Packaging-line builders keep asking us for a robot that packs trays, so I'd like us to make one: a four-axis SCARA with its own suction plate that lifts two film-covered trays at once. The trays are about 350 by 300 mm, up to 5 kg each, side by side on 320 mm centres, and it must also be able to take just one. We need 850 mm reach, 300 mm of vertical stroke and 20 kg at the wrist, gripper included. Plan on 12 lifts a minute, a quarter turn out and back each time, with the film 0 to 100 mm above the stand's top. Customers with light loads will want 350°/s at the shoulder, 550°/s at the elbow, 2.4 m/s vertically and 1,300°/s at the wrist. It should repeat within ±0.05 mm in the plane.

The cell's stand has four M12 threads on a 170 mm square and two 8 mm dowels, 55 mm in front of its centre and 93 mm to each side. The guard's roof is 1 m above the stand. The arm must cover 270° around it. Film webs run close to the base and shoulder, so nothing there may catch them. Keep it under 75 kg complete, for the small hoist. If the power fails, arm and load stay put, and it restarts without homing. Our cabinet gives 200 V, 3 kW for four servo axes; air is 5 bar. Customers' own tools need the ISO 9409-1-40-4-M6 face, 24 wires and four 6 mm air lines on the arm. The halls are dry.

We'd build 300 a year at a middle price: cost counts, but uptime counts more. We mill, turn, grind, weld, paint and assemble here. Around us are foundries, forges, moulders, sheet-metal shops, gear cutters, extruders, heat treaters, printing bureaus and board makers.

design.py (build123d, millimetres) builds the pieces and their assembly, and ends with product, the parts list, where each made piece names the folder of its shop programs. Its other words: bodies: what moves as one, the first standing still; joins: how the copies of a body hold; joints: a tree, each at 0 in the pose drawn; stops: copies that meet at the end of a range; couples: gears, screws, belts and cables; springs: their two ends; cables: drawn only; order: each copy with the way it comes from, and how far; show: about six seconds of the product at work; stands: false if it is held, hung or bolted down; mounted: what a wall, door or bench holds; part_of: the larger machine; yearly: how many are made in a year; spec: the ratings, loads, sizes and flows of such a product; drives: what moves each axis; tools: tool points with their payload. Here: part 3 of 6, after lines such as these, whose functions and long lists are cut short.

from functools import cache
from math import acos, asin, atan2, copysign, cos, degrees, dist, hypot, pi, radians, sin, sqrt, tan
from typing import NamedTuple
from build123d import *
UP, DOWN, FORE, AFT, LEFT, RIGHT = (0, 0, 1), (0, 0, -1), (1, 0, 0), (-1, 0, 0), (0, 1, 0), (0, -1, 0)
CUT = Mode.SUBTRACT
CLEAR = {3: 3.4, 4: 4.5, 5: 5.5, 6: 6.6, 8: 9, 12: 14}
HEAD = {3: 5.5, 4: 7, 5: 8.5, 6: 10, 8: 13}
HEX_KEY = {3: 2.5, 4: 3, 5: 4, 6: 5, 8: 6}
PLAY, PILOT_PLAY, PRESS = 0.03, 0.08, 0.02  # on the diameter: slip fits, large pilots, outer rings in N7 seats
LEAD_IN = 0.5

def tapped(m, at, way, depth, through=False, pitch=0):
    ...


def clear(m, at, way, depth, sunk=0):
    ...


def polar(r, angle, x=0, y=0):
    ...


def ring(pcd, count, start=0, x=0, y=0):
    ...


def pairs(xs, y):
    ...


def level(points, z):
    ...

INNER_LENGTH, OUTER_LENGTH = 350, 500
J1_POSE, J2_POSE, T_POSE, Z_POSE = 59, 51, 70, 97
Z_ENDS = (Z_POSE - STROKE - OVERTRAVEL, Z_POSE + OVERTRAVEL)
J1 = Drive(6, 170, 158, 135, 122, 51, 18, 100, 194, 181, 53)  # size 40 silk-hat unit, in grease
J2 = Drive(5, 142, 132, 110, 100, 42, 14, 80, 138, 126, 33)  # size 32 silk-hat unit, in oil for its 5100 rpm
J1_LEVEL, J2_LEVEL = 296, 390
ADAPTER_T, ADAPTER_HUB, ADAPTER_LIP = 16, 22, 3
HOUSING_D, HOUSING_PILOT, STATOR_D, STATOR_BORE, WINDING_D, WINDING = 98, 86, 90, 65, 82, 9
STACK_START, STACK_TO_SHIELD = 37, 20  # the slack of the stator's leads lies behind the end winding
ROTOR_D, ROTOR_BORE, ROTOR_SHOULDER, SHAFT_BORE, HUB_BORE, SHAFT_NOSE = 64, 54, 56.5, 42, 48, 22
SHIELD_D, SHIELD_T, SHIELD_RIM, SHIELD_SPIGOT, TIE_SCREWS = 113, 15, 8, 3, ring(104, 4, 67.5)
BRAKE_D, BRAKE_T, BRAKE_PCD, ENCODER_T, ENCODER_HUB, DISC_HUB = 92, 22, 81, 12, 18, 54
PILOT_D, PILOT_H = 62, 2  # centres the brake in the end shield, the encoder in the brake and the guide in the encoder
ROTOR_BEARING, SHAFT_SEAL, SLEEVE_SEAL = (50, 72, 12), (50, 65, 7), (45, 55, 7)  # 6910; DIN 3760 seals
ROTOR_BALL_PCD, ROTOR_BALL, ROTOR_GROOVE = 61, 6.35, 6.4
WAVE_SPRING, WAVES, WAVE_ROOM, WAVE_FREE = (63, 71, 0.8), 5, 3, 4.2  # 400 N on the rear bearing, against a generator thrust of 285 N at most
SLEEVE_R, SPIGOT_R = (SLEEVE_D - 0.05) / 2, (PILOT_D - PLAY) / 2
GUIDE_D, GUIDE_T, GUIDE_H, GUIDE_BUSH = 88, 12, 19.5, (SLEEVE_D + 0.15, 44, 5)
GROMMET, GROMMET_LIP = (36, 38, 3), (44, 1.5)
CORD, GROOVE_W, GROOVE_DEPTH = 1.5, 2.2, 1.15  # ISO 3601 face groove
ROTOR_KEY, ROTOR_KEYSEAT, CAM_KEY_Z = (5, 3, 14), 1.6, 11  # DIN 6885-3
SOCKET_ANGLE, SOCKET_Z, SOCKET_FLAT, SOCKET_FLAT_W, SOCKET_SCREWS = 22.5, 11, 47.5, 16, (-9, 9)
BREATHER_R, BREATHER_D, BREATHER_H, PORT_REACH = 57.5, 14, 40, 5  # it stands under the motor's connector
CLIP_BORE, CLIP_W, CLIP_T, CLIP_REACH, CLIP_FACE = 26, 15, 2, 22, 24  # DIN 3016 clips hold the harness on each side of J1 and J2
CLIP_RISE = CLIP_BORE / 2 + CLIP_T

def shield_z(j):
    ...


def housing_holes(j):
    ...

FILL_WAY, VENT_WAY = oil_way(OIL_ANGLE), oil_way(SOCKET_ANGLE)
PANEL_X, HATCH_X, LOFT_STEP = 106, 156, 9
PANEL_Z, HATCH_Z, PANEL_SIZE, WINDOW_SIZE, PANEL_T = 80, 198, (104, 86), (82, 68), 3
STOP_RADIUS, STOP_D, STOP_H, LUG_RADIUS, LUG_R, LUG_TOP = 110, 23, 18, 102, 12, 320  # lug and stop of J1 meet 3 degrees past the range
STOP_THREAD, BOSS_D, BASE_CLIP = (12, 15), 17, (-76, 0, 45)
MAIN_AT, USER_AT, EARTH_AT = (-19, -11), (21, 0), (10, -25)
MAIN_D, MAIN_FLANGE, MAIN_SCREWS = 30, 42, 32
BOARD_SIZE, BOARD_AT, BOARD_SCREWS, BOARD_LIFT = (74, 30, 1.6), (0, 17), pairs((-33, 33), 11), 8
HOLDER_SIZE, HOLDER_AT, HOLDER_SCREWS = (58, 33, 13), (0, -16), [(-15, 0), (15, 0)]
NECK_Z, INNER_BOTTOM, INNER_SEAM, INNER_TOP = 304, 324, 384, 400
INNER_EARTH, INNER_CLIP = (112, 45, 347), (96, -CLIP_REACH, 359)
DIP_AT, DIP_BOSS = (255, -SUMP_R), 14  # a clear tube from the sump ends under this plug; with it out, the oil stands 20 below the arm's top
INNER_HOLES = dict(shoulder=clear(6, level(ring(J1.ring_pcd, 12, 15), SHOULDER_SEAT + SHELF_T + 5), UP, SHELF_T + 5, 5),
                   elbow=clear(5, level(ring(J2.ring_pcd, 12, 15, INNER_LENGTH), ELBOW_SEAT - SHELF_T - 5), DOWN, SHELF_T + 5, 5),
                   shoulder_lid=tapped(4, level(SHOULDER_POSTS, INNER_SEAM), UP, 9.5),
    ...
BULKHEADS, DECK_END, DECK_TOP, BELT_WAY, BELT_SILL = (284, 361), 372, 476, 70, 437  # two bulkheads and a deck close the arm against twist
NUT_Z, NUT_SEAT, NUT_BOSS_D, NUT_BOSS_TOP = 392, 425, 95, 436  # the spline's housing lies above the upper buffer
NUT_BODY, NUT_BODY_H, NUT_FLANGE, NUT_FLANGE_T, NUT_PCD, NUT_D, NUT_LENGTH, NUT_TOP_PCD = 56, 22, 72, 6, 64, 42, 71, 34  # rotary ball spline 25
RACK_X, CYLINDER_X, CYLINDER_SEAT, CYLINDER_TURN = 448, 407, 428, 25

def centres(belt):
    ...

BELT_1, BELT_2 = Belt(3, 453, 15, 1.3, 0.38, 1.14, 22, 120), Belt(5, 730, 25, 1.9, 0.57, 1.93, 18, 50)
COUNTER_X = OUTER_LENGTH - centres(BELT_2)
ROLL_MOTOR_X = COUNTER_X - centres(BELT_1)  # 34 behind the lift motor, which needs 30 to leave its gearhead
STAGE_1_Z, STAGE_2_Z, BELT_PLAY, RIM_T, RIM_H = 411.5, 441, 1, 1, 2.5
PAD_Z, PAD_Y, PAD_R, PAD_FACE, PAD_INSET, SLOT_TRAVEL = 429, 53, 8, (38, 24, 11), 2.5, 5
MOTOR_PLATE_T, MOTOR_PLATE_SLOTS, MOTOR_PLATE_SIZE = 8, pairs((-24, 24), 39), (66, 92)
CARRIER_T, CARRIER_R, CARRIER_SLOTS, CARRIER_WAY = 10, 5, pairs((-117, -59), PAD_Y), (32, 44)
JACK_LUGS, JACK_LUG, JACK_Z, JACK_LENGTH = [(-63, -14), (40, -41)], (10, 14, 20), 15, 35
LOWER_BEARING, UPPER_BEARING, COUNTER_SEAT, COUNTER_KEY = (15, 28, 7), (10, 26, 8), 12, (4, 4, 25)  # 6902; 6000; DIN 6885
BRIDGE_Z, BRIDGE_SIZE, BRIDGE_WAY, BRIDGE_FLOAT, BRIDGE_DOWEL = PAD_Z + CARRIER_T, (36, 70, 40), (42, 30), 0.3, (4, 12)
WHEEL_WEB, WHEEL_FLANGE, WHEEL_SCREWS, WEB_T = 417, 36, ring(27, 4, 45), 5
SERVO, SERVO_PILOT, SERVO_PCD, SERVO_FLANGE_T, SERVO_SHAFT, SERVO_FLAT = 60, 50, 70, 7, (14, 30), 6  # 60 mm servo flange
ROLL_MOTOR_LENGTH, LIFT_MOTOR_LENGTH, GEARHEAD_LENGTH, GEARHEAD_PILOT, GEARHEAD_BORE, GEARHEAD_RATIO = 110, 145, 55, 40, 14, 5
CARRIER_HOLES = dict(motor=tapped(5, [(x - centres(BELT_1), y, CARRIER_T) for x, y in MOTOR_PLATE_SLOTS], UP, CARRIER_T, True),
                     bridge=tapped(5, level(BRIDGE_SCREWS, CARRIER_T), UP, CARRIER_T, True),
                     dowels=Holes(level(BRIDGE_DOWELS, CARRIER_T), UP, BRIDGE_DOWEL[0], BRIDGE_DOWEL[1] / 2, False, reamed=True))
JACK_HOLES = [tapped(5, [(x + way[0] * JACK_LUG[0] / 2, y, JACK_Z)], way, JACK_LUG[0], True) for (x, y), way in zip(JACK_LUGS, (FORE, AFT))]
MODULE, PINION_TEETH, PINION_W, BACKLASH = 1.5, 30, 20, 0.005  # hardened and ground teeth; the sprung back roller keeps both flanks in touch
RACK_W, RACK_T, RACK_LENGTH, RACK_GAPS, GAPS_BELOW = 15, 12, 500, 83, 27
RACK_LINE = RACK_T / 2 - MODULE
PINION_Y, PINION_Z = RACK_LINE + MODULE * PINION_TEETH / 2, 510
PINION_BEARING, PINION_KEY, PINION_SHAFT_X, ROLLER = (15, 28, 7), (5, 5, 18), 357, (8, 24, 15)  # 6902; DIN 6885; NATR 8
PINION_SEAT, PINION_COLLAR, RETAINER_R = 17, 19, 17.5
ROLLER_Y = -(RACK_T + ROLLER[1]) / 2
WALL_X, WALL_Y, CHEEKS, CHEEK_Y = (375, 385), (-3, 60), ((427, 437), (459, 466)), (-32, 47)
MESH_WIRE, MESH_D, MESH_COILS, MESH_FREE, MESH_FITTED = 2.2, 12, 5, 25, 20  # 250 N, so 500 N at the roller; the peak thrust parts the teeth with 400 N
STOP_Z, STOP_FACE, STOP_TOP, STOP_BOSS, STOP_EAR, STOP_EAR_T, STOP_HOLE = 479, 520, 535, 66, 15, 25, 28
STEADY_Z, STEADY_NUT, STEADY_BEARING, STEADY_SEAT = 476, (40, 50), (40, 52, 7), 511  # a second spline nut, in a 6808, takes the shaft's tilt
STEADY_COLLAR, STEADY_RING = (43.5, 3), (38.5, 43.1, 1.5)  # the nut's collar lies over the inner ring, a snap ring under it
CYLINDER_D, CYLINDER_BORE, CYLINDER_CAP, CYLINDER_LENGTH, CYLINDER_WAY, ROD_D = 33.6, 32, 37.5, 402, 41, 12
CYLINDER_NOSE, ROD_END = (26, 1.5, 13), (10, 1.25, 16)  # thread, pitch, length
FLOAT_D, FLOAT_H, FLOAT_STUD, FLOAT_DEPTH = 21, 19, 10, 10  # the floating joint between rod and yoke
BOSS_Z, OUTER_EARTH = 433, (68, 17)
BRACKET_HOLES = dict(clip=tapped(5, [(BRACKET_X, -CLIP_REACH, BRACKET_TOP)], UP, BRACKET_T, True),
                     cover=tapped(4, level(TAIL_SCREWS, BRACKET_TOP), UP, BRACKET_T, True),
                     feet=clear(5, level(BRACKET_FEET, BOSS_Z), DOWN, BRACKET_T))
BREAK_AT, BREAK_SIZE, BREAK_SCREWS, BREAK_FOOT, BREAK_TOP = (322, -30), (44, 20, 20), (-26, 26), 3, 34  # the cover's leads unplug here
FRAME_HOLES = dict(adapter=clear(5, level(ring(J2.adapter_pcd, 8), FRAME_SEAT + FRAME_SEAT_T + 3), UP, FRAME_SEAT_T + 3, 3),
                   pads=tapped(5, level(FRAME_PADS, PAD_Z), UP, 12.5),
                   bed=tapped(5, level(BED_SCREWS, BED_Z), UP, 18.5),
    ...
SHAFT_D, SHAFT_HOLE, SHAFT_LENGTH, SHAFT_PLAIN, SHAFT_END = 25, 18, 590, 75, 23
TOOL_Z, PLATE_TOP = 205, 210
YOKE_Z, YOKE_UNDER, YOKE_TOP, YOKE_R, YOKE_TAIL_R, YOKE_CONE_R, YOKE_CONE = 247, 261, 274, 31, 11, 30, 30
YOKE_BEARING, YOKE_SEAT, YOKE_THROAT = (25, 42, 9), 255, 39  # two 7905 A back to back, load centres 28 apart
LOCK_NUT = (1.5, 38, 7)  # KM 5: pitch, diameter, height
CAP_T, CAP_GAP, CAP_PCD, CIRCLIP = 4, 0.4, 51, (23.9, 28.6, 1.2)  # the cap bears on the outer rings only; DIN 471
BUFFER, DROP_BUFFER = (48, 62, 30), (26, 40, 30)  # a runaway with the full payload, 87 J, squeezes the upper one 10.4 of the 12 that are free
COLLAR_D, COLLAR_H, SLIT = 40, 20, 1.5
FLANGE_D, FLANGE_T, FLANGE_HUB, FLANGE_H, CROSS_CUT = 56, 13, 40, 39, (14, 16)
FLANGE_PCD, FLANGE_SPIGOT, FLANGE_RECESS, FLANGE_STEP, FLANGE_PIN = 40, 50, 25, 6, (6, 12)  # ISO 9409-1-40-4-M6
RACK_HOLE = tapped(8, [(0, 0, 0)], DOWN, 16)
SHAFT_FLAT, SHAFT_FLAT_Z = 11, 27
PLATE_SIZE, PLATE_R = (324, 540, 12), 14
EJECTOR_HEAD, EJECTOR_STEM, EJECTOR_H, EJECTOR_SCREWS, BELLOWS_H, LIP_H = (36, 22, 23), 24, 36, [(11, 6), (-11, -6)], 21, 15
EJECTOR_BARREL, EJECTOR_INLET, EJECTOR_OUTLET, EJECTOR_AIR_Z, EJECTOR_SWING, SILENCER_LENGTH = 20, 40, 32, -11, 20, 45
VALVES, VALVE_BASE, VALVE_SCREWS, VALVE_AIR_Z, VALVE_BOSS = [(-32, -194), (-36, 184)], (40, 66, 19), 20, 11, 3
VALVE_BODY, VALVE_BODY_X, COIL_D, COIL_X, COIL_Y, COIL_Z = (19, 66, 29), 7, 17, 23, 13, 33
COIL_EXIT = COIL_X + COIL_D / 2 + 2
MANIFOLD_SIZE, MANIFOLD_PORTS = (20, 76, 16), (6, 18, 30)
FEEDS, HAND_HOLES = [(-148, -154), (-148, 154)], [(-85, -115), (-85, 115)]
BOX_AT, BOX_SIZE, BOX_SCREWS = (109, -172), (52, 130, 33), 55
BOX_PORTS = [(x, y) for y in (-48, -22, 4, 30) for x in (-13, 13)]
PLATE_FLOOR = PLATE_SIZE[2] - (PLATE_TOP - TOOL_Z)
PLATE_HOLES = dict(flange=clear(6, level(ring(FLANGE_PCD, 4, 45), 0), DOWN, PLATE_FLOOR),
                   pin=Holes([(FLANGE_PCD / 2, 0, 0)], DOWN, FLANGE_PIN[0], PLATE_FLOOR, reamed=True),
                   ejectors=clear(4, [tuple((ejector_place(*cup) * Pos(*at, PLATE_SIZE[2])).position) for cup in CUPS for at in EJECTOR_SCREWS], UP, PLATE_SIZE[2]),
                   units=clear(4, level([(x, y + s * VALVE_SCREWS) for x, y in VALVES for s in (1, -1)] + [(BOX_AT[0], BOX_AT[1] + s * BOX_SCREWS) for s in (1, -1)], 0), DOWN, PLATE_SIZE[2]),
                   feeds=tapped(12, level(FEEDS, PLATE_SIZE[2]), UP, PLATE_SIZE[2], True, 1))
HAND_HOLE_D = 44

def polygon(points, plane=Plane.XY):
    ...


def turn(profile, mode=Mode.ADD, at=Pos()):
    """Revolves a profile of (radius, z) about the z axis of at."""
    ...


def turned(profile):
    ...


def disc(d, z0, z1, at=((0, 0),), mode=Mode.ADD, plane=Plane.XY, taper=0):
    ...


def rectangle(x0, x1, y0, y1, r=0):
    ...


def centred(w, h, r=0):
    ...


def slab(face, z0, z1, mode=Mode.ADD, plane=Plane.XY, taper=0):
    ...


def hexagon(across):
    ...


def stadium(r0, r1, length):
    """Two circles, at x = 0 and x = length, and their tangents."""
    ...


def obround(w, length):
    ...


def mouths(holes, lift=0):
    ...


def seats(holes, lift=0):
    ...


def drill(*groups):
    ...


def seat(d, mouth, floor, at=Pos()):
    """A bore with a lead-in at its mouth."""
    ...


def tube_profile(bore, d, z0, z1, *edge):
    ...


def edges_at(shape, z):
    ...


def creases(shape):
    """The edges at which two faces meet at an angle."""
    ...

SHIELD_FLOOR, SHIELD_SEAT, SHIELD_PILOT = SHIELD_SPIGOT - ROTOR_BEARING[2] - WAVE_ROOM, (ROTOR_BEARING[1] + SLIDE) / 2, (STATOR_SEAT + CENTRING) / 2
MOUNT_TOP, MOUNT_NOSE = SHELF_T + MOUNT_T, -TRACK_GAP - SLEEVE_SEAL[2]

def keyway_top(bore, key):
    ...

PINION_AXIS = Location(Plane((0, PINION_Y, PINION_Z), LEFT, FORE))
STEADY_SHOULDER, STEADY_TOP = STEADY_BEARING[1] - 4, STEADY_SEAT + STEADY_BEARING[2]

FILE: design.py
def make_suction_plate():
    t = PLATE_SIZE[2]
    with BuildPart() as plate:
        slab(centred(*PLATE_SIZE[:2], PLATE_R), 0, t)
        seat(FLANGE_SPIGOT + PILOT_PLAY, t, PLATE_FLOOR)
        disc(SHAFT_HOLE, 0, t, mode=CUT)
        disc(HAND_HOLE_D, 0, t, HAND_HOLES, CUT)
        drill(*PLATE_HOLES.values())
    return plate.part


# ---- Bought parts
def washer(bore, d, t, *edge):
    return turned(tube_profile(bore, d, 0, t, *edge))


def inner_ring(bore, d, w):
    r = bore / 2 + 0.16 * (d - bore)
    return turned([(bore / 2, 0, 0.3), (r, 0), (r, w), (bore / 2, w, 0.3)])


def outer_ring(bore, d, w):
    r = bore / 2 + 0.16 * (d - bore) + 0.04  # with the balls, cage and seals
    return turned([(r, 0), (d / 2, 0, 0.3), (d / 2, w, 0.3), (r, w)])

def rotor_ring(blank, ball_d, mode):
    """A ring of the 6910 with its deep groove, or with its row of balls, which takes the preload from ring to ring"""
    with BuildPart() as part:
        add(blank(*ROTOR_BEARING))
        with Locations((0, 0, ROTOR_BEARING[2] / 2)):
            Torus(ROTOR_BALL_PCD / 2, ball_d / 2, mode=mode)
    return part.part


def lip_seal(bore, d, w):
    r = bore / 2
    return turned([(r + 1, 0), (d / 2, 0, LEAD_IN), (d / 2, w), (d / 2 - 1.2, w), (d / 2 - 1.2, 1.2), (r + 2, 1.2), (r + 1.2, w - 0.5), (r, w - 0.5), (r, w - 2)])


def o_ring(bore):
    with BuildPart() as seal:
        Torus((bore + CORD) / 2, CORD / 2)
    return seal.part


@cache
def screw(m, length, head="cap"):
    """ISO 4762 cap, ISO 7380 button or ISO 4026 set screw."""
    high = {"cap": m, "button": 0.55 * m, "set": 0}[head]
    with BuildPart() as part:
        turn([(0, -length), (m / 2, -length, min(0.12 * m, 0.6)), (m / 2, 0), (0, 0)])
        if head == "cap":
            turn([(0, 0), (HEAD[m] / 2, 0), (HEAD[m] / 2, high, 0.1 * m), (0, high)])
        if head == "button":
            turn([(0, 0), (0.95 * m, 0), (0.95 * m, 0.15 * high), (0.86 * m, 0.4 * high), (0.39 * m, high), (0, high)])
        slab(hexagon(HEX_KEY[m] if head == "cap" else m / 2 + 0.5 * bool(high)), high - 0.55 * (high or 0.7 * m), high, CUT)
    return part.part


def nut(m, across, t):
    with BuildPart() as part:
        slab(hexagon(across), 0, t)
        disc(m, 0, t, mode=CUT)
    return part.part


def lock_nut():
    _, d, t = LOCK_NUT
    with BuildPart() as part:
        turn([(SHAFT_D / 2, 0), (d / 2, 0, 0.3), (d / 2, t - 1.7), (16, t - 0.3), (15, t), (SHAFT_D / 2, t)])
        extrude([Rot(0, 0, a) * rectangle(d / 2 - 2, d, -2.5, 2.5) for a in range(0, 360, 90)], t, mode=CUT)
    return part.part


def hex_bolt(m, length, across, high):
    with BuildPart() as part:
        slab(Rot(0, 0, 30) * hexagon(across), 0, high)
        turn([(0, -length), (m / 2, -length, 0.6), (m / 2, 0), (0, 0)])
    return part.part


def dowel(d, length):
    return turned([(0, 0), (d / 2, 0, 0.1 * d), (d / 2, length, 0.1 * d), (0, length)])


def harness_clip():
    """The bundle runs along x."""
    half = CLIP_W / 2
    with BuildPart() as clip:
        slab(rectangle(-half, half, -7, CLIP_REACH), 0, CLIP_T)
        disc(2 * CLIP_RISE, -half, half, [(CLIP_REACH, CLIP_RISE)], plane=Plane.YZ)
        disc(CLIP_BORE, -half, half, [(CLIP_REACH, CLIP_RISE)], CUT, Plane.YZ)
        disc(CLEAR[5], 0, CLIP_T, mode=CUT)
    return clip.part


def cover_socket():
    length, w, h = BREAK_SIZE
    with BuildPart() as part:
        slab(centred(length + 16, w, 3), 0, BREAK_FOOT)
        slab(centred(length, w, 2), BREAK_FOOT, h)
        slab(centred(length - 4, w - 4, 1), h - 8, h, CUT)
        disc(CLEAR[3], 0, BREAK_FOOT, [(x, 0) for x in BREAK_SCREWS], CUT)
    return part.part


def cover_plug():
    length, w, h = BREAK_SIZE
    with BuildPart() as part:
        slab(centred(length - 4, w - 4, 1), h - 8, h)
        slab(centred(length, w, 3), h, BREAK_TOP, taper=8)
    return part.part


LUG_T, LUG_EXIT = 0.8, (10, 0, 14)


def earth_lug():
    x, _, top = LUG_EXIT
    with BuildPart() as part:
        slab(stadium(4.8, 3, x), 0, LUG_T)
        disc(6.6, 0, top, [(x, 0)])
        disc(5.3, 0, LUG_T, mode=CUT)
    return part.part


def grommet():
    (bore, d, h), (lip, t) = GROMMET, GROMMET_LIP
    return turned([(bore / 2, -h), (d / 2, -h, 0.3), (d / 2, 0), (lip / 2, 0), (lip / 2, t, LEAD_IN), (bore / 2, t, 1.2)])


def spacer(m, length, stud):
    with BuildPart() as part:
        slab(hexagon(HEAD[m]), 0, length)
        disc(m, -stud, 0)
        disc(m, length - 2 * m, length, mode=CUT)
    return part.part


def key(w, h, length, square=False):
    with BuildPart() as part:
        slab(centred(w, length - 0.2) if square else Rot(0, 0, 90) * obround(w, length), 0, h, plane=Plane.YZ)
    return part.part


def circlip(bore, d, t):
    with BuildPart() as clip:
        turn(tube_profile(bore, d, 0, t))
        slab(rectangle(0, d, -1.5, 1.5), 0, t, CUT)
    return clip.part


def wave_spring():
    """Its crests are drawn 0.2 into the ring that they press."""
    bore, d, t = WAVE_SPRING
    rise = WAVE_ROOM + 0.2 - t
    rims = [Edge.make_spline([Vector(*polar(r, a), rise * sin(radians(WAVES * a / 2)) ** 2) for a in range(0, 360, 9)], periodic=True) for r in (bore / 2, d / 2)]
    with BuildPart() as spring:
        add(Solid.extrude(Face.make_surface_from_curves(*rims), (0, 0, t)))
    return spring.part


def breather():
    """Its chamber takes what oil the warm air lifts, and lets it run back."""
    r, top = BREATHER_D / 2, BREATHER_H
    with BuildPart() as part:
        turn([(0, -PORT_REACH), (3, -PORT_REACH, LEAD_IN), (3, 0), (r, 0, LEAD_IN), (r, top - 5, LEAD_IN), (0, top - 5)])
        slab(hexagon(8), top - 5, top)
        turn([(0, -PORT_REACH), (1.5, -PORT_REACH), (1.5, 1), (r - 1, 4), (r - 1, top - 7), (1, top - 7), (1, top), (0, top)], CUT)
    return part.part


def spline_holes(j):
    return tapped(j.screw, level(ring(j.spline_pcd, 8), 0), DOWN, 14)


def output_holes(j):
    return tapped(j.screw, level(ring(j.ring_pcd, 12, 15), j.length), UP, 14)


def circular_spline(j):
    """With the inner ring of the crossed-roller bearing."""
    r, race = j.spline_d / 2, (j.neck + j.length) / 2 - 2
    with BuildPart() as part:
        turn([(j.cam_d / 2 + 1, 0), (r, 0, LEAD_IN), (r, race - 4), (r + 4, race), (r, race + 4), (r, j.length - 4), (j.cam_d / 2 + 1, j.length - 4)])
        drill(spline_holes(j))
    return part.part


def flexspline(j):
    """With the outer ring of the crossed-roller bearing."""
    r, cup, race = j.spline_d / 2 + 0.08, j.cam_d / 2 + 0.08, (j.neck + j.length) / 2 - 2
    with BuildPart() as part:
        turn([(r, j.neck), (j.ring_d / 2, j.neck, LEAD_IN), (j.ring_d / 2, j.length, LEAD_IN), (r - 6, j.length), (r - 6, j.length - 2), (cup, j.length - 2), (cup, 2),
              (cup + 0.84, 2), (cup + 0.84, j.length - 3), (r, j.length - 3), (r, race + 4), (r + 4, race), (r, race - 4)])
        drill(output_holes(j))
    return part.part


def hub_keyway(z0, z1):
    slab(rectangle(0, HUB_BORE / 2 + ROTOR_KEY[1] - ROTOR_KEYSEAT + 0.1, -ROTOR_KEY[0] / 2, ROTOR_KEY[0] / 2), z0, z1, CUT)


def wave_generator(j):
    with BuildPart() as part:
        turn([(HUB_BORE / 2, 1, 0.3), (30, 1), (30, 3), (j.cam_d / 2, 3), (j.cam_d / 2, j.neck + 2), (30, j.neck + 2), (30, SHAFT_NOSE), (HUB_BORE / 2, SHAFT_NOSE, LEAD_IN)])
        hub_keyway(1, SHAFT_NOSE)
    return part.part


def stator(j):
    front, rear = -STACK_START, -STACK_START - j.stack
    with BuildPart() as part:
        turn(tube_profile(STATOR_BORE, STATOR_D, rear, front, 0.4))
        turn(tube_profile(STATOR_BORE + 3, WINDING_D, rear - WINDING, front + WINDING, 2))
    return part.part


def rotor(j):
    return turned(tube_profile(ROTOR_BORE, ROTOR_D, -STACK_START - j.stack, -STACK_START, 0.4))


BRAKE_HOLES = clear(4, level(ring(BRAKE_PCD, 3), -BRAKE_T), DOWN, BRAKE_T, 5)
BRAKE_TAPS = tapped(3, level(ring(BRAKE_PCD, 3, 60), -BRAKE_T), DOWN, 8)
ENCODER_HOLES = clear(3, level(ring(BRAKE_PCD, 3, 60), -ENCODER_T), DOWN, ENCODER_T)
ENCODER_SET_HOLE = tapped(3, [(0, DISC_HUB / 2, 3 - ENCODER_HUB)], LEFT, 3.2, True)
BRAKE_SOCKET, ENCODER_SOCKET = (*polar(50.5, -90), -BRAKE_T), (*polar(50.5, -45), -ENCODER_HUB)
PLUG_EXIT, PLUG_FLANGE_T = (12.5, 0, -8), 2.5


def piloted_case(t, room, z0, z1):
    """A ring with a spigot in front, a recess for the next one behind, and room for its disc."""
    bore, recess = DISC_HUB / 2 + 0.3, PILOT_H + 0.3 - t
    turn([(bore, PILOT_H), (SPIGOT_R, PILOT_H, 0.3), (SPIGOT_R, 0), (BRAKE_D / 2, 0), (BRAKE_D / 2, -t, LEAD_IN), (PILOT_D / 2, -t, 0.3), (PILOT_D / 2, recess),
          (bore, recess), (bore, z0), (room, z0), (room, z1), (bore, z1)])


def hub_and_disc(length, r, z0, z1):
    hub = DISC_HUB / 2
    turn([(HUB_BORE / 2, 0), (hub, 0), (hub, z1), (r, z1), (r, z0), (hub, z0), (hub, -length), (HUB_BORE / 2, -length)])


def brake_body():
    with BuildPart() as part:
        piloted_case(BRAKE_T, 37.5, -7.1, -2.9)
        slab(Pos(BRAKE_SOCKET[:2]) * centred(12, 12, 1), -BRAKE_T, -8)
        drill(BRAKE_HOLES, BRAKE_TAPS)
    return part.part


def brake_disc():
    with BuildPart() as part:
        hub_and_disc(BRAKE_T, 37, -7, -3)
        hub_keyway(-BRAKE_T, 0)
    return part.part


def encoder_body():
    with BuildPart() as part:
        piloted_case(ENCODER_T, 36, -7, -3)
        slab(Pos(ENCODER_SOCKET[:2]) * Rot(0, 0, -45) * centred(12, 14, 1), -ENCODER_HUB, -4)
        drill(ENCODER_HOLES)
    return part.part


def encoder_disc():
    with BuildPart() as part:
        hub_and_disc(ENCODER_HUB, 35, -6, -4)
        drill(ENCODER_SET_HOLE)
    return part.part


def motor_plug():
    """Wired to the stator's leads outside the housing, then screwed to its flat."""
    with BuildPart() as part:
        slab(centred(24, 13, 3), 0, PLUG_FLANGE_T, plane=Plane.YZ)
        disc(12, PLUG_FLANGE_T, PLUG_EXIT[0] + 4.2, plane=Plane.YZ)
        disc(8, PLUG_EXIT[2], 0, [PLUG_EXIT[:2]])
        disc(CLEAR[3], 0, PLUG_FLANGE_T, [(y, 0) for y in SOCKET_SCREWS], CUT, Plane.YZ)
    return part.part


def joint_stop():
    m, length = STOP_THREAD
    with BuildPart() as part:
        turn([(0, -length), (m / 2, -length, 0.6), (m / 2, 0), (STOP_D / 2, 0), (STOP_D / 2, STOP_H, 2), (0, STOP_H)])
        slab(hexagon(8), STOP_H - 6, STOP_H, CUT)
    return part.part


def servo_sockets(length):
    """Where the power and encoder leads enter."""
    return (SERVO / 2 + 6, -11, -50), (SERVO / 2 + 6, 11, 20 - length)


def servo_case(length):
    """The flange face is z = 0, the shaft points to +z."""
    with BuildPart() as case:
        slab(centred(SERVO, SERVO, 3), -length, 0)
        extrude([Pos(x, y, -length) * centred(24, 24, 5) for x, y in pairs((-31, 31), 31)], length - SERVO_FLANGE_T, mode=CUT)
        turn(tube_profile(0, SERVO_PILOT, 0, 3))
        disc(CLEAR[5], -SERVO_FLANGE_T, 0, ring(SERVO_PCD, 4, 45), CUT)
        disc(SERVO_SHAFT[0] + 0.1, -12, 3, mode=CUT)
        disc(31, -71, -11, mode=CUT)
        for x, y, z in servo_sockets(length):
            slab(Pos(x, y) * centred(12, 15), z, z + 24)
    return case.part


def servo_rotor():
    d, length = SERVO_SHAFT
    with BuildPart() as part:
        turn([(0, -70), (15, -70), (15, -12), (d / 2, -12), (d / 2, length, LEAD_IN), (0, length)])
        slab(rectangle(SERVO_FLAT, d, -d, d), 4, length, CUT)
    return part.part


def gearhead_case():
    with BuildPart() as case:
        slab(centred(SERVO, SERVO, 3), 0, GEARHEAD_LENGTH)
        disc(GEARHEAD_PILOT, GEARHEAD_LENGTH, GEARHEAD_LENGTH + 5)
        disc(SERVO_PILOT + PLAY, 0, 3.5, mode=CUT)
        disc(28.1, 0, GEARHEAD_LENGTH + 5, mode=CUT)
        disc(CLEAR[5], 0, GEARHEAD_LENGTH, ring(SERVO_PCD, 4, 45), CUT)
    return case.part


def gearhead_input():
    with BuildPart() as part:
        turn(tube_profile(SERVO_SHAFT[0], 28, 5, 33))
        slab(rectangle(SERVO_FLAT, 10, -5, 5), 5, 33)
    return part.part


def gearhead_output():
    floor, end = PINION_SHAFT_X - WALL_X[0] + GEARHEAD_LENGTH, GEARHEAD_LENGTH + 7
    with BuildPart() as part:
        disc(28, 33.1, end)
        disc(GEARHEAD_BORE, floor, end, mode=CUT)
        slab(rectangle(0, keyway_top(GEARHEAD_BORE, PINION_KEY), -PINION_KEY[0] / 2, PINION_KEY[0] / 2), floor, end, CUT)
    return part.part


def gear_outline(teeth):
    """Involute teeth of 20 degrees, a tooth on +x."""
    pitch, pressure = MODULE * teeth / 2, radians(20)
    base, tip, root = pitch * cos(pressure), pitch + MODULE, pitch - 1.25 * MODULE

    def half(r):
        roll = sqrt(max((r / base) ** 2 - 1, 0))
        return degrees((pi * MODULE / 2 - BACKLASH) / 2 / pitch + tan(pressure) - pressure - roll + asin(roll * base / r))

    radii, edges, step = [base + (tip - base) * k / 4 for k in range(5)], [], 360 / teeth
    foot = half(base) + 1.2
    flank = [(root, foot), (root + 0.18, half(base) + 0.4), *((r, half(r)) for r in radii)]
    for a in (step * k for k in range(teeth)):
        edges += [Edge.make_three_point_arc(*(polar(r, a + side * angle) for r, angle in flank[k:k + 3])) for side in (-1, 1) for k in (0, 2, 4)]
        edges.append(Edge.make_three_point_arc(*(polar(tip, a + side * half(tip)) for side in (-1, 0, 1))))
        edges.append(Edge.make_three_point_arc(*(polar(root, a + turned) for turned in (foot, step / 2, step - foot))))
    return Face(Wire(edges))


def ground_pinion():
    with BuildPart() as pinion:
        slab(gear_outline(PINION_TEETH), 0, PINION_W)
        turn(tube_profile(PINION_SEAT, MODULE * (PINION_TEETH + 2), 0, PINION_W, LEAD_IN), Mode.INTERSECT)
        slab(rectangle(0, keyway_top(PINION_SEAT, PINION_KEY), -PINION_KEY[0] / 2, PINION_KEY[0] / 2), 0, PINION_W, CUT)
    return pinion.part


RACK_PITCH = pi * MODULE
RACK_FIRST_GAP = PINION_Z - YOKE_TOP - GAPS_BELOW * RACK_PITCH


def ground_rack():
    def half(y):
        return (RACK_PITCH / 2 + BACKLASH) / 2 + (y - RACK_LINE) * tan(radians(20))

    root, out = RACK_LINE - 1.25 * MODULE, RACK_T / 2
    gap = polygon([(root, -half(root)), (out, -half(out)), (out, half(out)), (root, half(root))], Plane.YZ)
    with BuildPart() as rack:
        slab(centred(RACK_W, RACK_T), 0, RACK_LENGTH)
        extrude([Pos(-RACK_W, 0, RACK_FIRST_GAP + k * RACK_PITCH) * gap for k in range(RACK_GAPS)], 2 * RACK_W, mode=CUT)  # the teeth face left
        drill(RACK_HOLE)
    return rack.part


def mesh_spring():
    with BuildPart() as spring:
        coil = Edge.make_helix(MESH_FITTED / (MESH_COILS + 1), MESH_FITTED, (MESH_D - MESH_WIRE) / 2)
        sweep(Plane(coil @ 0, z_dir=coil % 0) * Face(Wire.make_circle(MESH_WIRE / 2)), coil, is_frenet=True)
        disc(2 * MESH_D, 0, MESH_FITTED, mode=Mode.INTERSECT)
    return spring.part


def grease_nipple():
    with BuildPart() as part:
        turn([(0, -PORT_REACH), (3, -PORT_REACH, LEAD_IN), (3, 4), (2.2, 5.5), (3.25, 7.5), (2, 10), (0, 10)])
        slab(hexagon(7), 0, 3)
        disc(2, -PORT_REACH, 10, mode=CUT)
    return part.part


def roller_hub():
    """The inner ring with its two side washers."""
    r, end = ROLLER[0] / 2, ROLLER[2] / 2
    return turned([(r, -end), (9.5, -end), (9.5, 2 - end), (7, 2 - end), (7, end - 2), (9.5, end - 2), (9.5, end), (r, end)])


def back_roller():
    r, end = ROLLER[1] / 2, ROLLER[2] / 2 - 0.5
    return turned([(9.6, -end), (r, -end, 0.3), (r, end, 0.3), (9.6, end), (9.6, end - 1.6), (7.04, end - 1.6), (7.04, 1.6 - end), (9.6, 1.6 - end)])


def tip_r(belt, teeth):
    return round(teeth * belt.pitch / 2 / pi - belt.pitch_line, 2)


def belt_loop(belt):
    small, large = tip_r(belt, belt.small), tip_r(belt, belt.large)
    with BuildPart() as part:  # the back only, without its teeth
        slab(stadium(small + belt.back, large + belt.back, centres(belt)), 0, belt.width)
        slab(stadium(small + 0.02, large + 0.02, centres(belt)), 0, belt.width, CUT)
    return part.part


def pulley_teeth(belt, teeth):
    """GT grooves, round at the root and flared to the tip. Every pulley has a rim under the belt, a small one over it too."""
    tip, step, top, edges = tip_r(belt, teeth), 360 / teeth, belt.width + BELT_PLAY, []
    flank = [(r, degrees(half * belt.pitch / r)) for half, r in ((0.28, tip - 0.5 * belt.tooth), (0.32, tip - 0.16 * belt.tooth), (0.41, tip))]
    (waist, narrow), _, (_, wide) = flank
    for a in (step * k for k in range(teeth)):
        edges.append(Edge.make_three_point_arc(polar(waist, a - narrow), polar(tip - belt.tooth, a), polar(waist, a + narrow)))
        edges += [Edge.make_three_point_arc(*(polar(r, a + side * angle) for r, angle in flank)) for side in (-1, 1)]
        edges.append(Edge.make_three_point_arc(*(polar(tip, a + angle) for angle in (wide, step / 2, step - wide))))
    slab(Face(Wire(edges)), 0, top)
    for z in (-RIM_T, top)[:1 + (teeth == belt.small)]:
        disc(2 * (tip + min(RIM_H, belt.back + 0.2)), z, z + RIM_T)


PULLEY_HUB = 26
PULLEY_SET_HOLE = tapped(5, [(PULLEY_HUB / 2, 0, 23)], FORE, 7, True)
WHEEL_FLOOR = WHEEL_WEB - STAGE_1_Z
NUT_POCKET, NUT_PULLEY_TOP = NUT_Z + NUT_LENGTH - STAGE_2_Z, BELT_2.width + BELT_PLAY
NUT_PULLEY_HOLES = clear(4, level(ring(NUT_TOP_PCD, 6), NUT_PULLEY_TOP), UP, NUT_PULLEY_TOP - NUT_POCKET)


def motor_pulley():
    with BuildPart() as pulley:
        pulley_teeth(BELT_1, BELT_1.small)
        disc(PULLEY_HUB, BELT_1.width + BELT_PLAY + RIM_T, 29)
        disc(SERVO_SHAFT[0], -RIM_T, 29, mode=CUT)
        drill(PULLEY_SET_HOLE)
    return pulley.part


def counter_pulley():
    top = BELT_1.width + BELT_PLAY
    with BuildPart() as pulley:
        pulley_teeth(BELT_1, BELT_1.large)
        disc(100, -RIM_T, WHEEL_FLOOR, mode=CUT)
        disc(100, WHEEL_FLOOR + WEB_T, top, mode=CUT)
        disc(COUNTER_SEAT, 0, top, mode=CUT)
        disc(CLEAR[4], 0, top, WHEEL_SCREWS, CUT)
    return pulley.part


def drive_pulley():
    low = BRIDGE_Z - STAGE_2_Z
    high = low + BRIDGE_WAY[1]
    with BuildPart() as pulley:
        pulley_teeth(BELT_2, BELT_2.small)
        disc(19, low, -RIM_T)
        disc(COUNTER_SEAT, low, high, mode=CUT)
        slab(rectangle(0, keyway_top(COUNTER_SEAT, COUNTER_KEY), -COUNTER_KEY[0] / 2, COUNTER_KEY[0] / 2), low, high, CUT)
    return pulley.part


def nut_pulley():
    recess = NUT_SEAT + NUT_BODY_H + 1 - STAGE_2_Z
    with BuildPart() as pulley:
        pulley_teeth(BELT_2, BELT_2.large)
        disc(NUT_BODY + 3, -RIM_T, recess, mode=CUT)
        seat(NUT_D + PLAY, recess, NUT_POCKET)
        disc(SHAFT_D + 1, 0, NUT_PULLEY_TOP, mode=CUT)
        drill(NUT_PULLEY_HOLES)
    return pulley.part


SPLINE_GROOVES = ring(SHAFT_D + 2, 6, 15)
NUT_TAPS = tapped(4, level(ring(NUT_TOP_PCD, 6), NUT_LENGTH), UP, 9)
SHAFT_Z, SHAFT_SHOULDER = TOOL_Z + FLANGE_STEP, FLANGE_H - FLANGE_STEP
COLLAR_Z = STOP_TOP - Z_ENDS[0] + DROP_BUFFER[2]
CIRCLIP_Z, COLLAR_TOP = YOKE_SEAT + 2 * YOKE_BEARING[2], COLLAR_Z + COLLAR_H  # a lock nut holds the collar: the worst landing, 20 kN, is too much for a circlip


def spline_shaft():
    bore, end, r = SHAFT_HOLE / 2, SHAFT_END / 2, SHAFT_D / 2
    with BuildPart() as shaft:
        turn([(bore, 0, LEAD_IN), (end, 0, LEAD_IN), (end, SHAFT_SHOULDER), (r, SHAFT_SHOULDER), (r, SHAFT_LENGTH, LEAD_IN), (bore, SHAFT_LENGTH, LEAD_IN)])
        disc(4.2, SHAFT_PLAIN, SHAFT_LENGTH, SPLINE_GROOVES, CUT)
        slab(Pos(0, SHAFT_FLAT_Z - FLANGE_STEP) * centred(SHAFT_D, 10), -SHAFT_FLAT, -SHAFT_D, CUT, Plane.XZ)
        turn(tube_profile(CIRCLIP[0], 30, CIRCLIP_Z - SHAFT_Z, CIRCLIP_Z - SHAFT_Z + CIRCLIP[2]), CUT)
    return shaft.part


def steady_nut():
    d, length = STEADY_NUT
    with BuildPart() as part:
        turn(tube_profile(SHAFT_D + 0.1, d + 0.01, 0, length, LEAD_IN))
        turn(tube_profile(d - 2, STEADY_COLLAR[0], 0, STEADY_COLLAR[1]), at=Pos(0, 0, STEADY_TOP - STEADY_Z))
        turn(tube_profile(*STEADY_RING[:2], -STEADY_RING[2], 0), CUT, Pos(0, 0, STEADY_SEAT - STEADY_Z))
        disc(4.1, 3, length - 3, SPLINE_GROOVES)
    return part.part


def spline_nut():
    with BuildPart() as part:
        turn(tube_profile(SHAFT_D + 0.1, NUT_D, 0, NUT_LENGTH, LEAD_IN))
        turn(tube_profile(NUT_D - 2, NUT_D + 5, 1, 15), at=Pos(0, 0, NUT_SEAT - NUT_Z))
        disc(4.1, 3, NUT_LENGTH - 14, SPLINE_GROOVES)
        drill(NUT_TAPS)
    return part.part


def spline_housing():
    """The flange's seat is z = 0."""
    bore = NUT_D / 2 + 0.05
    with BuildPart() as part:
        turn([(bore, -NUT_FLANGE_T), (NUT_FLANGE / 2, -NUT_FLANGE_T), (NUT_FLANGE / 2, 0), (NUT_BODY / 2, 0), (NUT_BODY / 2, NUT_BODY_H, LEAD_IN), (bore, NUT_BODY_H)])
        disc(NUT_D + 5.1, 0.95, 15.05, mode=CUT)
        disc(CLEAR[4], -NUT_FLANGE_T, 0, ring(NUT_PCD, 6, 30), CUT)
    return part.part


def cylinder_barrel():
    r, cap, top = CYLINDER_D / 2, CYLINDER_CAP / 2, CYLINDER_LENGTH
    m, _, nose = CYLINDER_NOSE
    with BuildPart() as part:
        turn([(ROD_D / 2 + 0.04, -nose), (m / 2, -nose, 1), (m / 2, 0), (cap, 0), (cap, 24), (r, 24), (r, top - 22), (cap, top - 22), (cap, top, 1.5), (4, top),
              (4, top - 16), (CYLINDER_BORE / 2, top - 16), (CYLINDER_BORE / 2, 22), (9, 22), (9, 6), (ROD_D / 2 + 0.04, 6)])
        drill(CYLINDER_PORT)
    return part.part


CYLINDER_PORT = tapped(10, [(-CYLINDER_CAP / 2, 0, 12)], AFT, 11.5, True, 1)
ROD_Z = YOKE_TOP + FLOAT_H - FLOAT_DEPTH
PISTON_Z = CYLINDER_SEAT + 46 - Z_ENDS[0] - ROD_Z  # 24 of the stroke is left for the drop buffer, and 20 for the upper one


def cylinder_rod():
    m, _, thread = ROD_END
    return turned([(0, 0), (m / 2, 0, 0.6), (m / 2, thread), (ROD_D / 2, thread), (ROD_D / 2, PISTON_Z), (CYLINDER_BORE / 2 - 0.04, PISTON_Z), (CYLINDER_BORE / 2 - 0.04, PISTON_Z + 14), (0, PISTON_Z + 14)])


def floating_joint():
    m, r = ROD_END[0], FLOAT_D / 2
    with BuildPart() as part:
        turn([(0, -FLOAT_STUD), (m / 2, -FLOAT_STUD, 0.6), (m / 2, 0), (r, 0), (r, 11, 1), (7.3, 11), (7.3, 8), (9, 8), (9, 4), (0, 4)])
        extrude([Pos(0, y) * centred(FLOAT_D, 2) for y in (r, -r)], 3.5, mode=CUT)
    return part.part


def floating_socket():
    m, floor = ROD_END[0], FLOAT_H - FLOAT_DEPTH - 1  # free to shift 0.75 and to tilt in its case
    return turned([(0, 4), (8.2, 4), (8.2, 8), (6.5, 8), (6.5, FLOAT_H), (m / 2, FLOAT_H), (m / 2, floor), (0, floor)])


FITTING_H, ELBOW_EXIT = 18, (5.2, 16)


def push_fitting(m, reach, across):
    with BuildPart() as part:
        disc(m, -reach, 0)
        slab(hexagon(across), 0, 8)
        turn([(0, 8), (across / 2 - 0.5, 8), (across / 2 - 0.5, 14), (4.2, 14), (4.2, 16), (across / 2 - 0.5, 16), (across / 2 - 0.5, FITTING_H), (0, FITTING_H)])
        disc(m / 2, -reach, FITTING_H, mode=CUT)
    return part.part


ANGLE_RISE = 10


def angle_fitting(m, reach, across):
    """Its thread points to -z, its tube to +x."""
    with BuildPart() as part:
        disc(m, -reach, ANGLE_RISE)
        slab(hexagon(across), 0, 3)
        disc(across - 1, -across / 2, FITTING_H, [(0, ANGLE_RISE)], plane=Plane.YZ)
        disc(m / 2, -reach, ANGLE_RISE, mode=CUT)
        disc(m / 2 + 1, -m / 2 + 1, FITTING_H, [(0, ANGLE_RISE)], CUT, Plane.YZ)
    return part.part


NIPPLE_STEM, NIPPLE_COLLAR = 12, 2


def hose_nipple():
    """Joins an 8 mm hose to a 6 mm outlet; drawn without its barb, which lies inside the hose."""
    return turned([(2, -NIPPLE_STEM), (3, -NIPPLE_STEM, LEAD_IN), (3, 0), (4, 0), (4, NIPPLE_COLLAR), (2, NIPPLE_COLLAR)])


def push_elbow():
    """Its stem points to +x, its tube to +z."""
    with BuildPart() as part:
        disc(6, 0, 13, plane=Plane.YZ)
        disc(8, -ELBOW_EXIT[0], 0, plane=Plane.YZ)
        disc(10, -5, ELBOW_EXIT[1], [(-ELBOW_EXIT[0], 0)])
        disc(3.8, -ELBOW_EXIT[0], 13, mode=CUT, plane=Plane.YZ)
        disc(4, -2, ELBOW_EXIT[1], [(-ELBOW_EXIT[0], 0)], CUT)
    return part.part


def manifold():
    """Its thread points to +z, its six outlets to +x."""
    w, length, h = MANIFOLD_SIZE
    with BuildPart() as part:
        disc(12, 0, 5.5)
        slab(centred(w, length, 3), -h, 0)
        disc(7, 4 - length / 2, length / 2 - 4, [(0, -h / 2)], CUT, Plane.XZ)
        disc(4, 0, w, [(side * y, -h / 2) for y in MANIFOLD_PORTS for side in (1, -1)], CUT, Plane.YZ)
        disc(6, -h / 2, 6, mode=CUT)
    return part.part


def round_socket(m, reach, d, high):
    """A keyed round connector with a thread behind its shoulder."""
    with BuildPart() as part:
        turn([(0, -reach), (m / 2, -reach, LEAD_IN), (m / 2, 0), (d / 2, 0), (d / 2, 3), (d / 2 - 1.5, 3), (d / 2 - 1.5, high, LEAD_IN), (d / 2 - 3, high), (d / 2 - 3, high - 6), (0, high - 6)])
        slab(Pos(d / 2 - 3.2, 0) * centred(2, 2), high - 6, high - 1)
    return part.part


TAIL_SOCKET_H, TAIL_PLUG_H = 16, 8


def tail_plug():
    return turned([(0, 0), (7, 0), (7, -TAIL_PLUG_H), (8.5, -TAIL_PLUG_H), (8.5, 2), (7.5, TAIL_PLUG_H), (0, TAIL_PLUG_H)])


def main_socket():
    with BuildPart() as part:
        add(round_socket(MAIN_D, 16, 35, 20))
        slab(centred(MAIN_FLANGE, MAIN_FLANGE, 4), 0, 3)
        disc(CLEAR[3], 0, 3, ring(MAIN_SCREWS * sqrt(2), 4, 45), CUT)
    return part.part


CELL_D, CELL_L, CELL_Y, CELL_Z = 14.3, 50.3, 8, 10


def cell_holder():
    with BuildPart() as part:
        slab(centred(*HOLDER_SIZE[:2], 2), 0, HOLDER_SIZE[2])
        disc(CELL_D, -CELL_L / 2, CELL_L / 2, [(CELL_Y, CELL_Z), (-CELL_Y, CELL_Z)], CUT, Plane.YZ)
        drill(clear(3, level(HOLDER_SCREWS, HOLDER_SIZE[2]), UP, HOLDER_SIZE[2], HOLDER_SIZE[2] - 2))
    return part.part


def cell():
    return turned([(0, 0), (CELL_D / 2, 0, 0.45), (CELL_D / 2, CELL_L - 1.2, 0.45), (2.55, CELL_L - 1.2), (2.55, CELL_L), (0, CELL_L)])


PANEL_REACH = 12


def lamp():
    with BuildPart() as part:
        turn([(0, -PANEL_REACH), (11, -PANEL_REACH), (11, 0), (21.5, 0), (21.5, 75), (0, 75)])
        fillet(edges_at(part.part, 75), 5)
        disc(3, 8, 68, ring(44.6, 16), CUT)
    return part.part


def release_switch():
    return turned([(0, -PANEL_REACH), (8, -PANEL_REACH), (8, 0), (14.5, 0), (14.5, 21, 1), (11, 21), (11, 12), (9, 12), (9, 17, 1), (0, 17)])


EJECTOR_TAPS = tapped(4, level(EJECTOR_SCREWS, 0), UP, 9)
EJECTOR_EXHAUST = tapped(10, [(EJECTOR_OUTLET, 0, EJECTOR_AIR_Z)], FORE, 9, True, 1)
EJECTOR_MOUTH = tapped(10, [(0, 0, -EJECTOR_H)], DOWN, 12, True, 1)


def ejector():
    """A tee: the nozzle lies in the cross barrel, between the air inlet and the silencer, and draws on the stem."""
    side, r, heads = EJECTOR_HEAD[1] / 2, EJECTOR_BARREL / 2, [(-10, -16), (10, -16)]
    barrel = Pos(0, 0, EJECTOR_AIR_Z) * Rot(0, 90, 0)
    with BuildPart() as part:
        slab(centred(*EJECTOR_HEAD[:2], 4), -EJECTOR_HEAD[2], 0)
        fillet(edges_at(part.part, -EJECTOR_HEAD[2]), 3)
        turn([(0, -EJECTOR_H), (EJECTOR_STEM / 2, -EJECTOR_H, 1.5), (EJECTOR_STEM / 2, -20, 1.5), (0, -20)])
        turn([(0, -EJECTOR_INLET), (r - 3, -EJECTOR_INLET, LEAD_IN), (r - 3, 2 - EJECTOR_INLET), (r - 5, 2 - EJECTOR_INLET), (r - 5, 4 - EJECTOR_INLET), (r - 1, 4 - EJECTOR_INLET, 1),
              (r - 1, 12 - EJECTOR_INLET), (r, 12 - EJECTOR_INLET), (r, EJECTOR_OUTLET, 1.5), (0, EJECTOR_OUTLET)], at=barrel)
        disc(7, -side - 2, side + 2, heads, plane=Plane.XZ)
        for way in (1, -1):
            disc(3, way * side, way * (side + 2), heads, CUT, Plane.XZ)
        disc(5, -EJECTOR_H, EJECTOR_AIR_Z + 3, mode=CUT)
        turn([(0, -EJECTOR_INLET), (2, -EJECTOR_INLET), (2, 0), (3, EJECTOR_OUTLET), (0, EJECTOR_OUTLET)], CUT, barrel)
        drill(EJECTOR_TAPS, EJECTOR_EXHAUST, EJECTOR_MOUTH)
    return part.part


def silencer():
    return turned([(2.5, -7), (5, -7), (5, 0), (7, 0), (7, 24), (8, 24, LEAD_IN), (8, 29, LEAD_IN), (6, 29), (6, SILENCER_LENGTH, 1), (2.5, SILENCER_LENGTH)])


def cup_bellows():
    return turned([(2.5, 7), (5, 7), (5, 0), (10, 0), (15, -5), (16, -8), (12.5, -11), (16.5, -14), (16.5, -17), (13, -BELLOWS_H), (10, -BELLOWS_H), (10, -18), (14.5, -15.5), (10, -11), (13.5, -7), (9, -2.5), (2.5, -2.5)])


def cup_lip():
    return turned([(8, 5), (9.8, 5), (10.7, 3.5), (10, 3), (10, 0), (14.5, 0), (16, -7), (20.5, 1 - LIP_H), (20.5, -LIP_H), (18.5, -LIP_H), (13.5, -8), (13, -2), (8, -2)])


VALVE_TAPS = tapped(4, [(0, VALVE_SCREWS, 0), (0, -VALVE_SCREWS, 0)], DOWN, 10)
VALVE_PORT = tapped(10, [(-VALVE_BASE[0] / 2 - VALVE_BOSS, 0, VALVE_AIR_Z)], AFT, 8, True, 1)
VALVE_INLET = VALVE_PORT._replace(at=[(VALVE_BASE[0] / 2 + 1, 0, VALVE_AIR_Z)], way=FORE)


def pilot_head(w, length, h):
    with BuildPart() as head:
        slab(centred(w, length, 5), 0, h)
        fillet(edges_at(head.part, 0) + edges_at(head.part, h), 4)
        disc(6, h - 2, h, mode=CUT)  # manual override
    return head.part

def valve_on_base():
    """The ports of a sub-base, and on it the spool's body with its end cap, its pilot head and two coils."""
    (w, length, h), foot = VALVE_BODY, VALVE_BASE[2]
    spool = Pos(VALVE_BODY_X, foot + h / 2)
    disc(20, VALVE_PORT.at[0][0], VALVE_INLET.at[0][0], [(0, VALVE_AIR_Z)], plane=Plane.YZ)
    slab(Pos(VALVE_BODY_X, 0) * centred(w - 3, length - 12, 3), foot - 6, foot + 4)
    slab(spool * centred(w, h - 1, 6), -length / 2, length / 2, plane=Plane.XZ)
    slab(spool * centred(w - 2, h - 3, 6), length / 2, length / 2 + 5, plane=Plane.XZ, taper=15)
    add(Pos(VALVE_BODY_X + 1, length / 2 + 3, foot + 7) * pilot_head(w + 3, 20, h - 3))
    for end in (1, -1):
        turn([(0, 1), (COIL_D / 2, 1, 1), (COIL_D / 2, 2 * COIL_Y + 3, 2), (0, 2 * COIL_Y + 3)], at=Pos(COIL_X, 0, COIL_Z) * Rot(90 * end, 0, 0))
        slab(Pos(end * COIL_Y, COIL_Z) * centred(12, 9, 3), COIL_X, COIL_EXIT, plane=Plane.YZ)
    disc(5, -VALVE_BASE[0], VALVE_BASE[0], [(0, VALVE_AIR_Z)], CUT, Plane.YZ)
    drill(VALVE_TAPS, VALVE_PORT, VALVE_INLET)


def near_valve():
    w, length, h = VALVE_BASE
    with BuildPart() as part:
        slab(centred(w, length), 0, h)
        fillet(ShapeList(edges_at(part.part, h)).filter_by(Axis.Y), 7)
        fillet([e for e in creases(part.part) if (e @ 0.5).Z > 0], 2.5)
        disc(4.5, -w / 2, 4 - w / 2, [(y, 9) for y in (-24, 24)], CUT, Plane.YZ)  # plugged pilot ways
        valve_on_base()
    return part.part


def far_valve():
    w, length, h = VALVE_BASE
    with BuildPart() as part:
        slab(Rot(0, 0, 90) * obround(w, length + 12), 0, h + 2)
        fillet(edges_at(part.part, 0), 12)
        fillet(edges_at(part.part, h + 2), 5)
        valve_on_base()
    return part.part


BOX_TAPS = tapped(4, [(0, BOX_SCREWS, 0), (0, -BOX_SCREWS, 0)], DOWN, 10)
BOX_SOCKETS = tapped(12, level(BOX_PORTS, BOX_SIZE[2] + 3), UP, 9, True, 1)
BOX_TRUNK = tapped(16, [(0, 52, BOX_SIZE[2] + 3)], UP, 9, True, 1)  # the signals of all eight ports come in here
BOX_PLUG_H, TRUNK_EXIT = 34, (0, -13, 7)


def distribution_box():
    with BuildPart() as part:
        slab(centred(*BOX_SIZE[:2], 4), 0, BOX_SIZE[2])
        fillet(edges_at(part.part, BOX_SIZE[2]), 2)
        disc(16, BOX_SIZE[2], BOX_SIZE[2] + 3, BOX_PORTS)
        disc(20, BOX_SIZE[2], BOX_SIZE[2] + 3, [BOX_TRUNK.at[0][:2]])
        disc(7, 8, BOX_SIZE[2], pairs([0], BOX_SIZE[1] / 2), CUT)
        drill(BOX_TAPS, BOX_SOCKETS, BOX_TRUNK)
    return part.part


def cable_tie():
    with BuildPart() as part:
        slab(obround(10, 18.4), -3.8, 3.8)
        slab(Pos(0, 6.5) * centred(6, 5), -4.5, 4.5)
        slab(obround(7.4, 15.8), -5, 5, CUT)
    return part.part


def box_plug():
    return turned([(0, -8), (6, -8), (6, 0), (7, 0), (7, 22), (4.5, BOX_PLUG_H), (0, BOX_PLUG_H)])


def trunk_plug():
    _, reach, z = TRUNK_EXIT
    with BuildPart() as part:
        disc(BOX_TRUNK.d, -8, 0)
        slab(rectangle(-9, 9, reach, 9, 4), 0, 2 * z)
    return part.part


# ---- Places
FLIP = Rot(180, 0, 0)
INNER = Rot(0, 0, 180 + J1_POSE)
OUTER = INNER * Pos(INNER_LENGTH, 0) * Rot(0, 0, J2_POSE)
NOSE = OUTER * Pos(OUTER_LENGTH, 0)
TOOL = NOSE * Rot(0, 0, T_POSE)
DRIVE_1, DRIVE_2 = Pos(0, 0, J1_LEVEL), OUTER * Pos(0, 0, J2_LEVEL) * FLIP
OUTPUT_1, OUTPUT_2 = INNER * DRIVE_1, INNER * Pos(INNER_LENGTH, 0, J2_LEVEL) * FLIP
DRIVES = [(J1, DRIVE_1), (J2, DRIVE_2)]
SHIELDS = [at * Pos(0, 0, shield_z(j)) for j, at in DRIVES]
BRAKES = [at * Pos(0, 0, -SHIELD_T) for at in SHIELDS]
ENCODERS = [at * Pos(0, 0, -BRAKE_T) for at in BRAKES]
GUIDES = [at * Pos(0, 0, -ENCODER_T) for at in ENCODERS]
MOUNTS = [OUTPUT_1 * Pos(0, 0, J1.length) * Rot(0, 0, 180), OUTPUT_2 * Pos(0, 0, J2.length)]
GROMMETS = [*(at * Pos(0, 0, -GUIDE_H) * FLIP for at in GUIDES), *(at * Pos(0, 0, MOUNT_TOP) for at in MOUNTS)]
HOUSINGS = [at * Rot(0, 0, SOCKET_ANGLE) for j, at in DRIVES]
PLUGS = [at * Pos(housing_holes(j)["leads"].at[0]) for j, at in zip((J1, J2), HOUSINGS)]
CLIPS = [Pos(BASE_CLIP) * Rot(0, 0, 90) * FLIP, INNER * Pos(INNER_CLIP), OUTER * Pos(BRACKET_HOLES["clip"].at[0])]
BREAK = OUTER * Pos(*BREAK_AT, DECK_TOP)
ROTOR_BEARINGS = [at * Pos(0, 0, z) for j, at in DRIVES for z in (-ADAPTER_HUB, shield_z(j) + SHIELD_FLOOR + WAVE_ROOM)]
OIL_PLUGS = [DRIVE_2 * mouths(FILL_WAY[0], -0.5)[0], INNER * seats(INNER_HOLES["drain"])[0], DRIVE_2 * mouths(VENT_WAY[0], -0.5)[0]]
GAUGE_ELBOW, GAUGE_HEAD = INNER * Location(Plane(seats(INNER_HOLES["gauge"])[0].position, AFT, DOWN)), INNER * Pos(*DIP_AT, INNER_TOP - DIP_BOSS) * FLIP
PANEL, HATCH = Location(Plane((PANEL_X, 0, PANEL_Z), LEFT, FORE)), Location(Plane((HATCH_X, 0, HATCH_Z), LEFT, FORE))
EARTHS = [PANEL * Pos(EARTH_AT) * Rot(0, 180, 45), INNER * Pos(INNER_EARTH) * Rot(0, 0, -90), OUTER * Pos(*OUTER_EARTH, BOSS_Z) * Rot(0, 0, 180)]
BOARD, HOLDER = HATCH * Pos(*BOARD_AT, -BOARD_LIFT) * FLIP, HATCH * Pos(HOLDER_AT) * FLIP
COUNTER, CARRIER, BRIDGE = (OUTER * Pos(COUNTER_X, 0, z) for z in (WHEEL_WEB, PAD_Z, BRIDGE_Z))
MOTOR_PLATE, MOTOR_PULLEY = OUTER * Pos(ROLL_MOTOR_X, 0, BRIDGE_Z), OUTER * Pos(ROLL_MOTOR_X, 0, STAGE_1_Z) * Rot(0, 0, 90)
JACKS = [OUTER * Location(Plane((tip, h.at[0][1], PAD_Z + JACK_Z), LEFT, h.way)) * Pos(0, 0, JACK_LENGTH) for h, tip in zip(JACK_HOLES, (ROLL_MOTOR_X + MOTOR_PLATE_SIZE[0] / 2, BULKHEADS[0]))]
TENSIONERS = [OUTER * at for at in mouths(FRAME_HOLES["pads"], CARRIER_T)] + [CARRIER * at for at in mouths(CARRIER_HOLES["motor"], MOTOR_PLATE_T)]
ROLL_MOTOR = MOTOR_PLATE * Pos(0, 0, MOTOR_PLATE_T) * Rot(0, 0, 90) * FLIP
PINION_LINE = OUTER * PINION_AXIS
LIFT_MOTOR = PINION_LINE * Pos(0, 0, WALL_X[0] - GEARHEAD_LENGTH) * Rot(0, 0, 90)
ROLLER_LINE = PINION_LINE * Pos(ROLLER_Y - PINION_Y, 0)
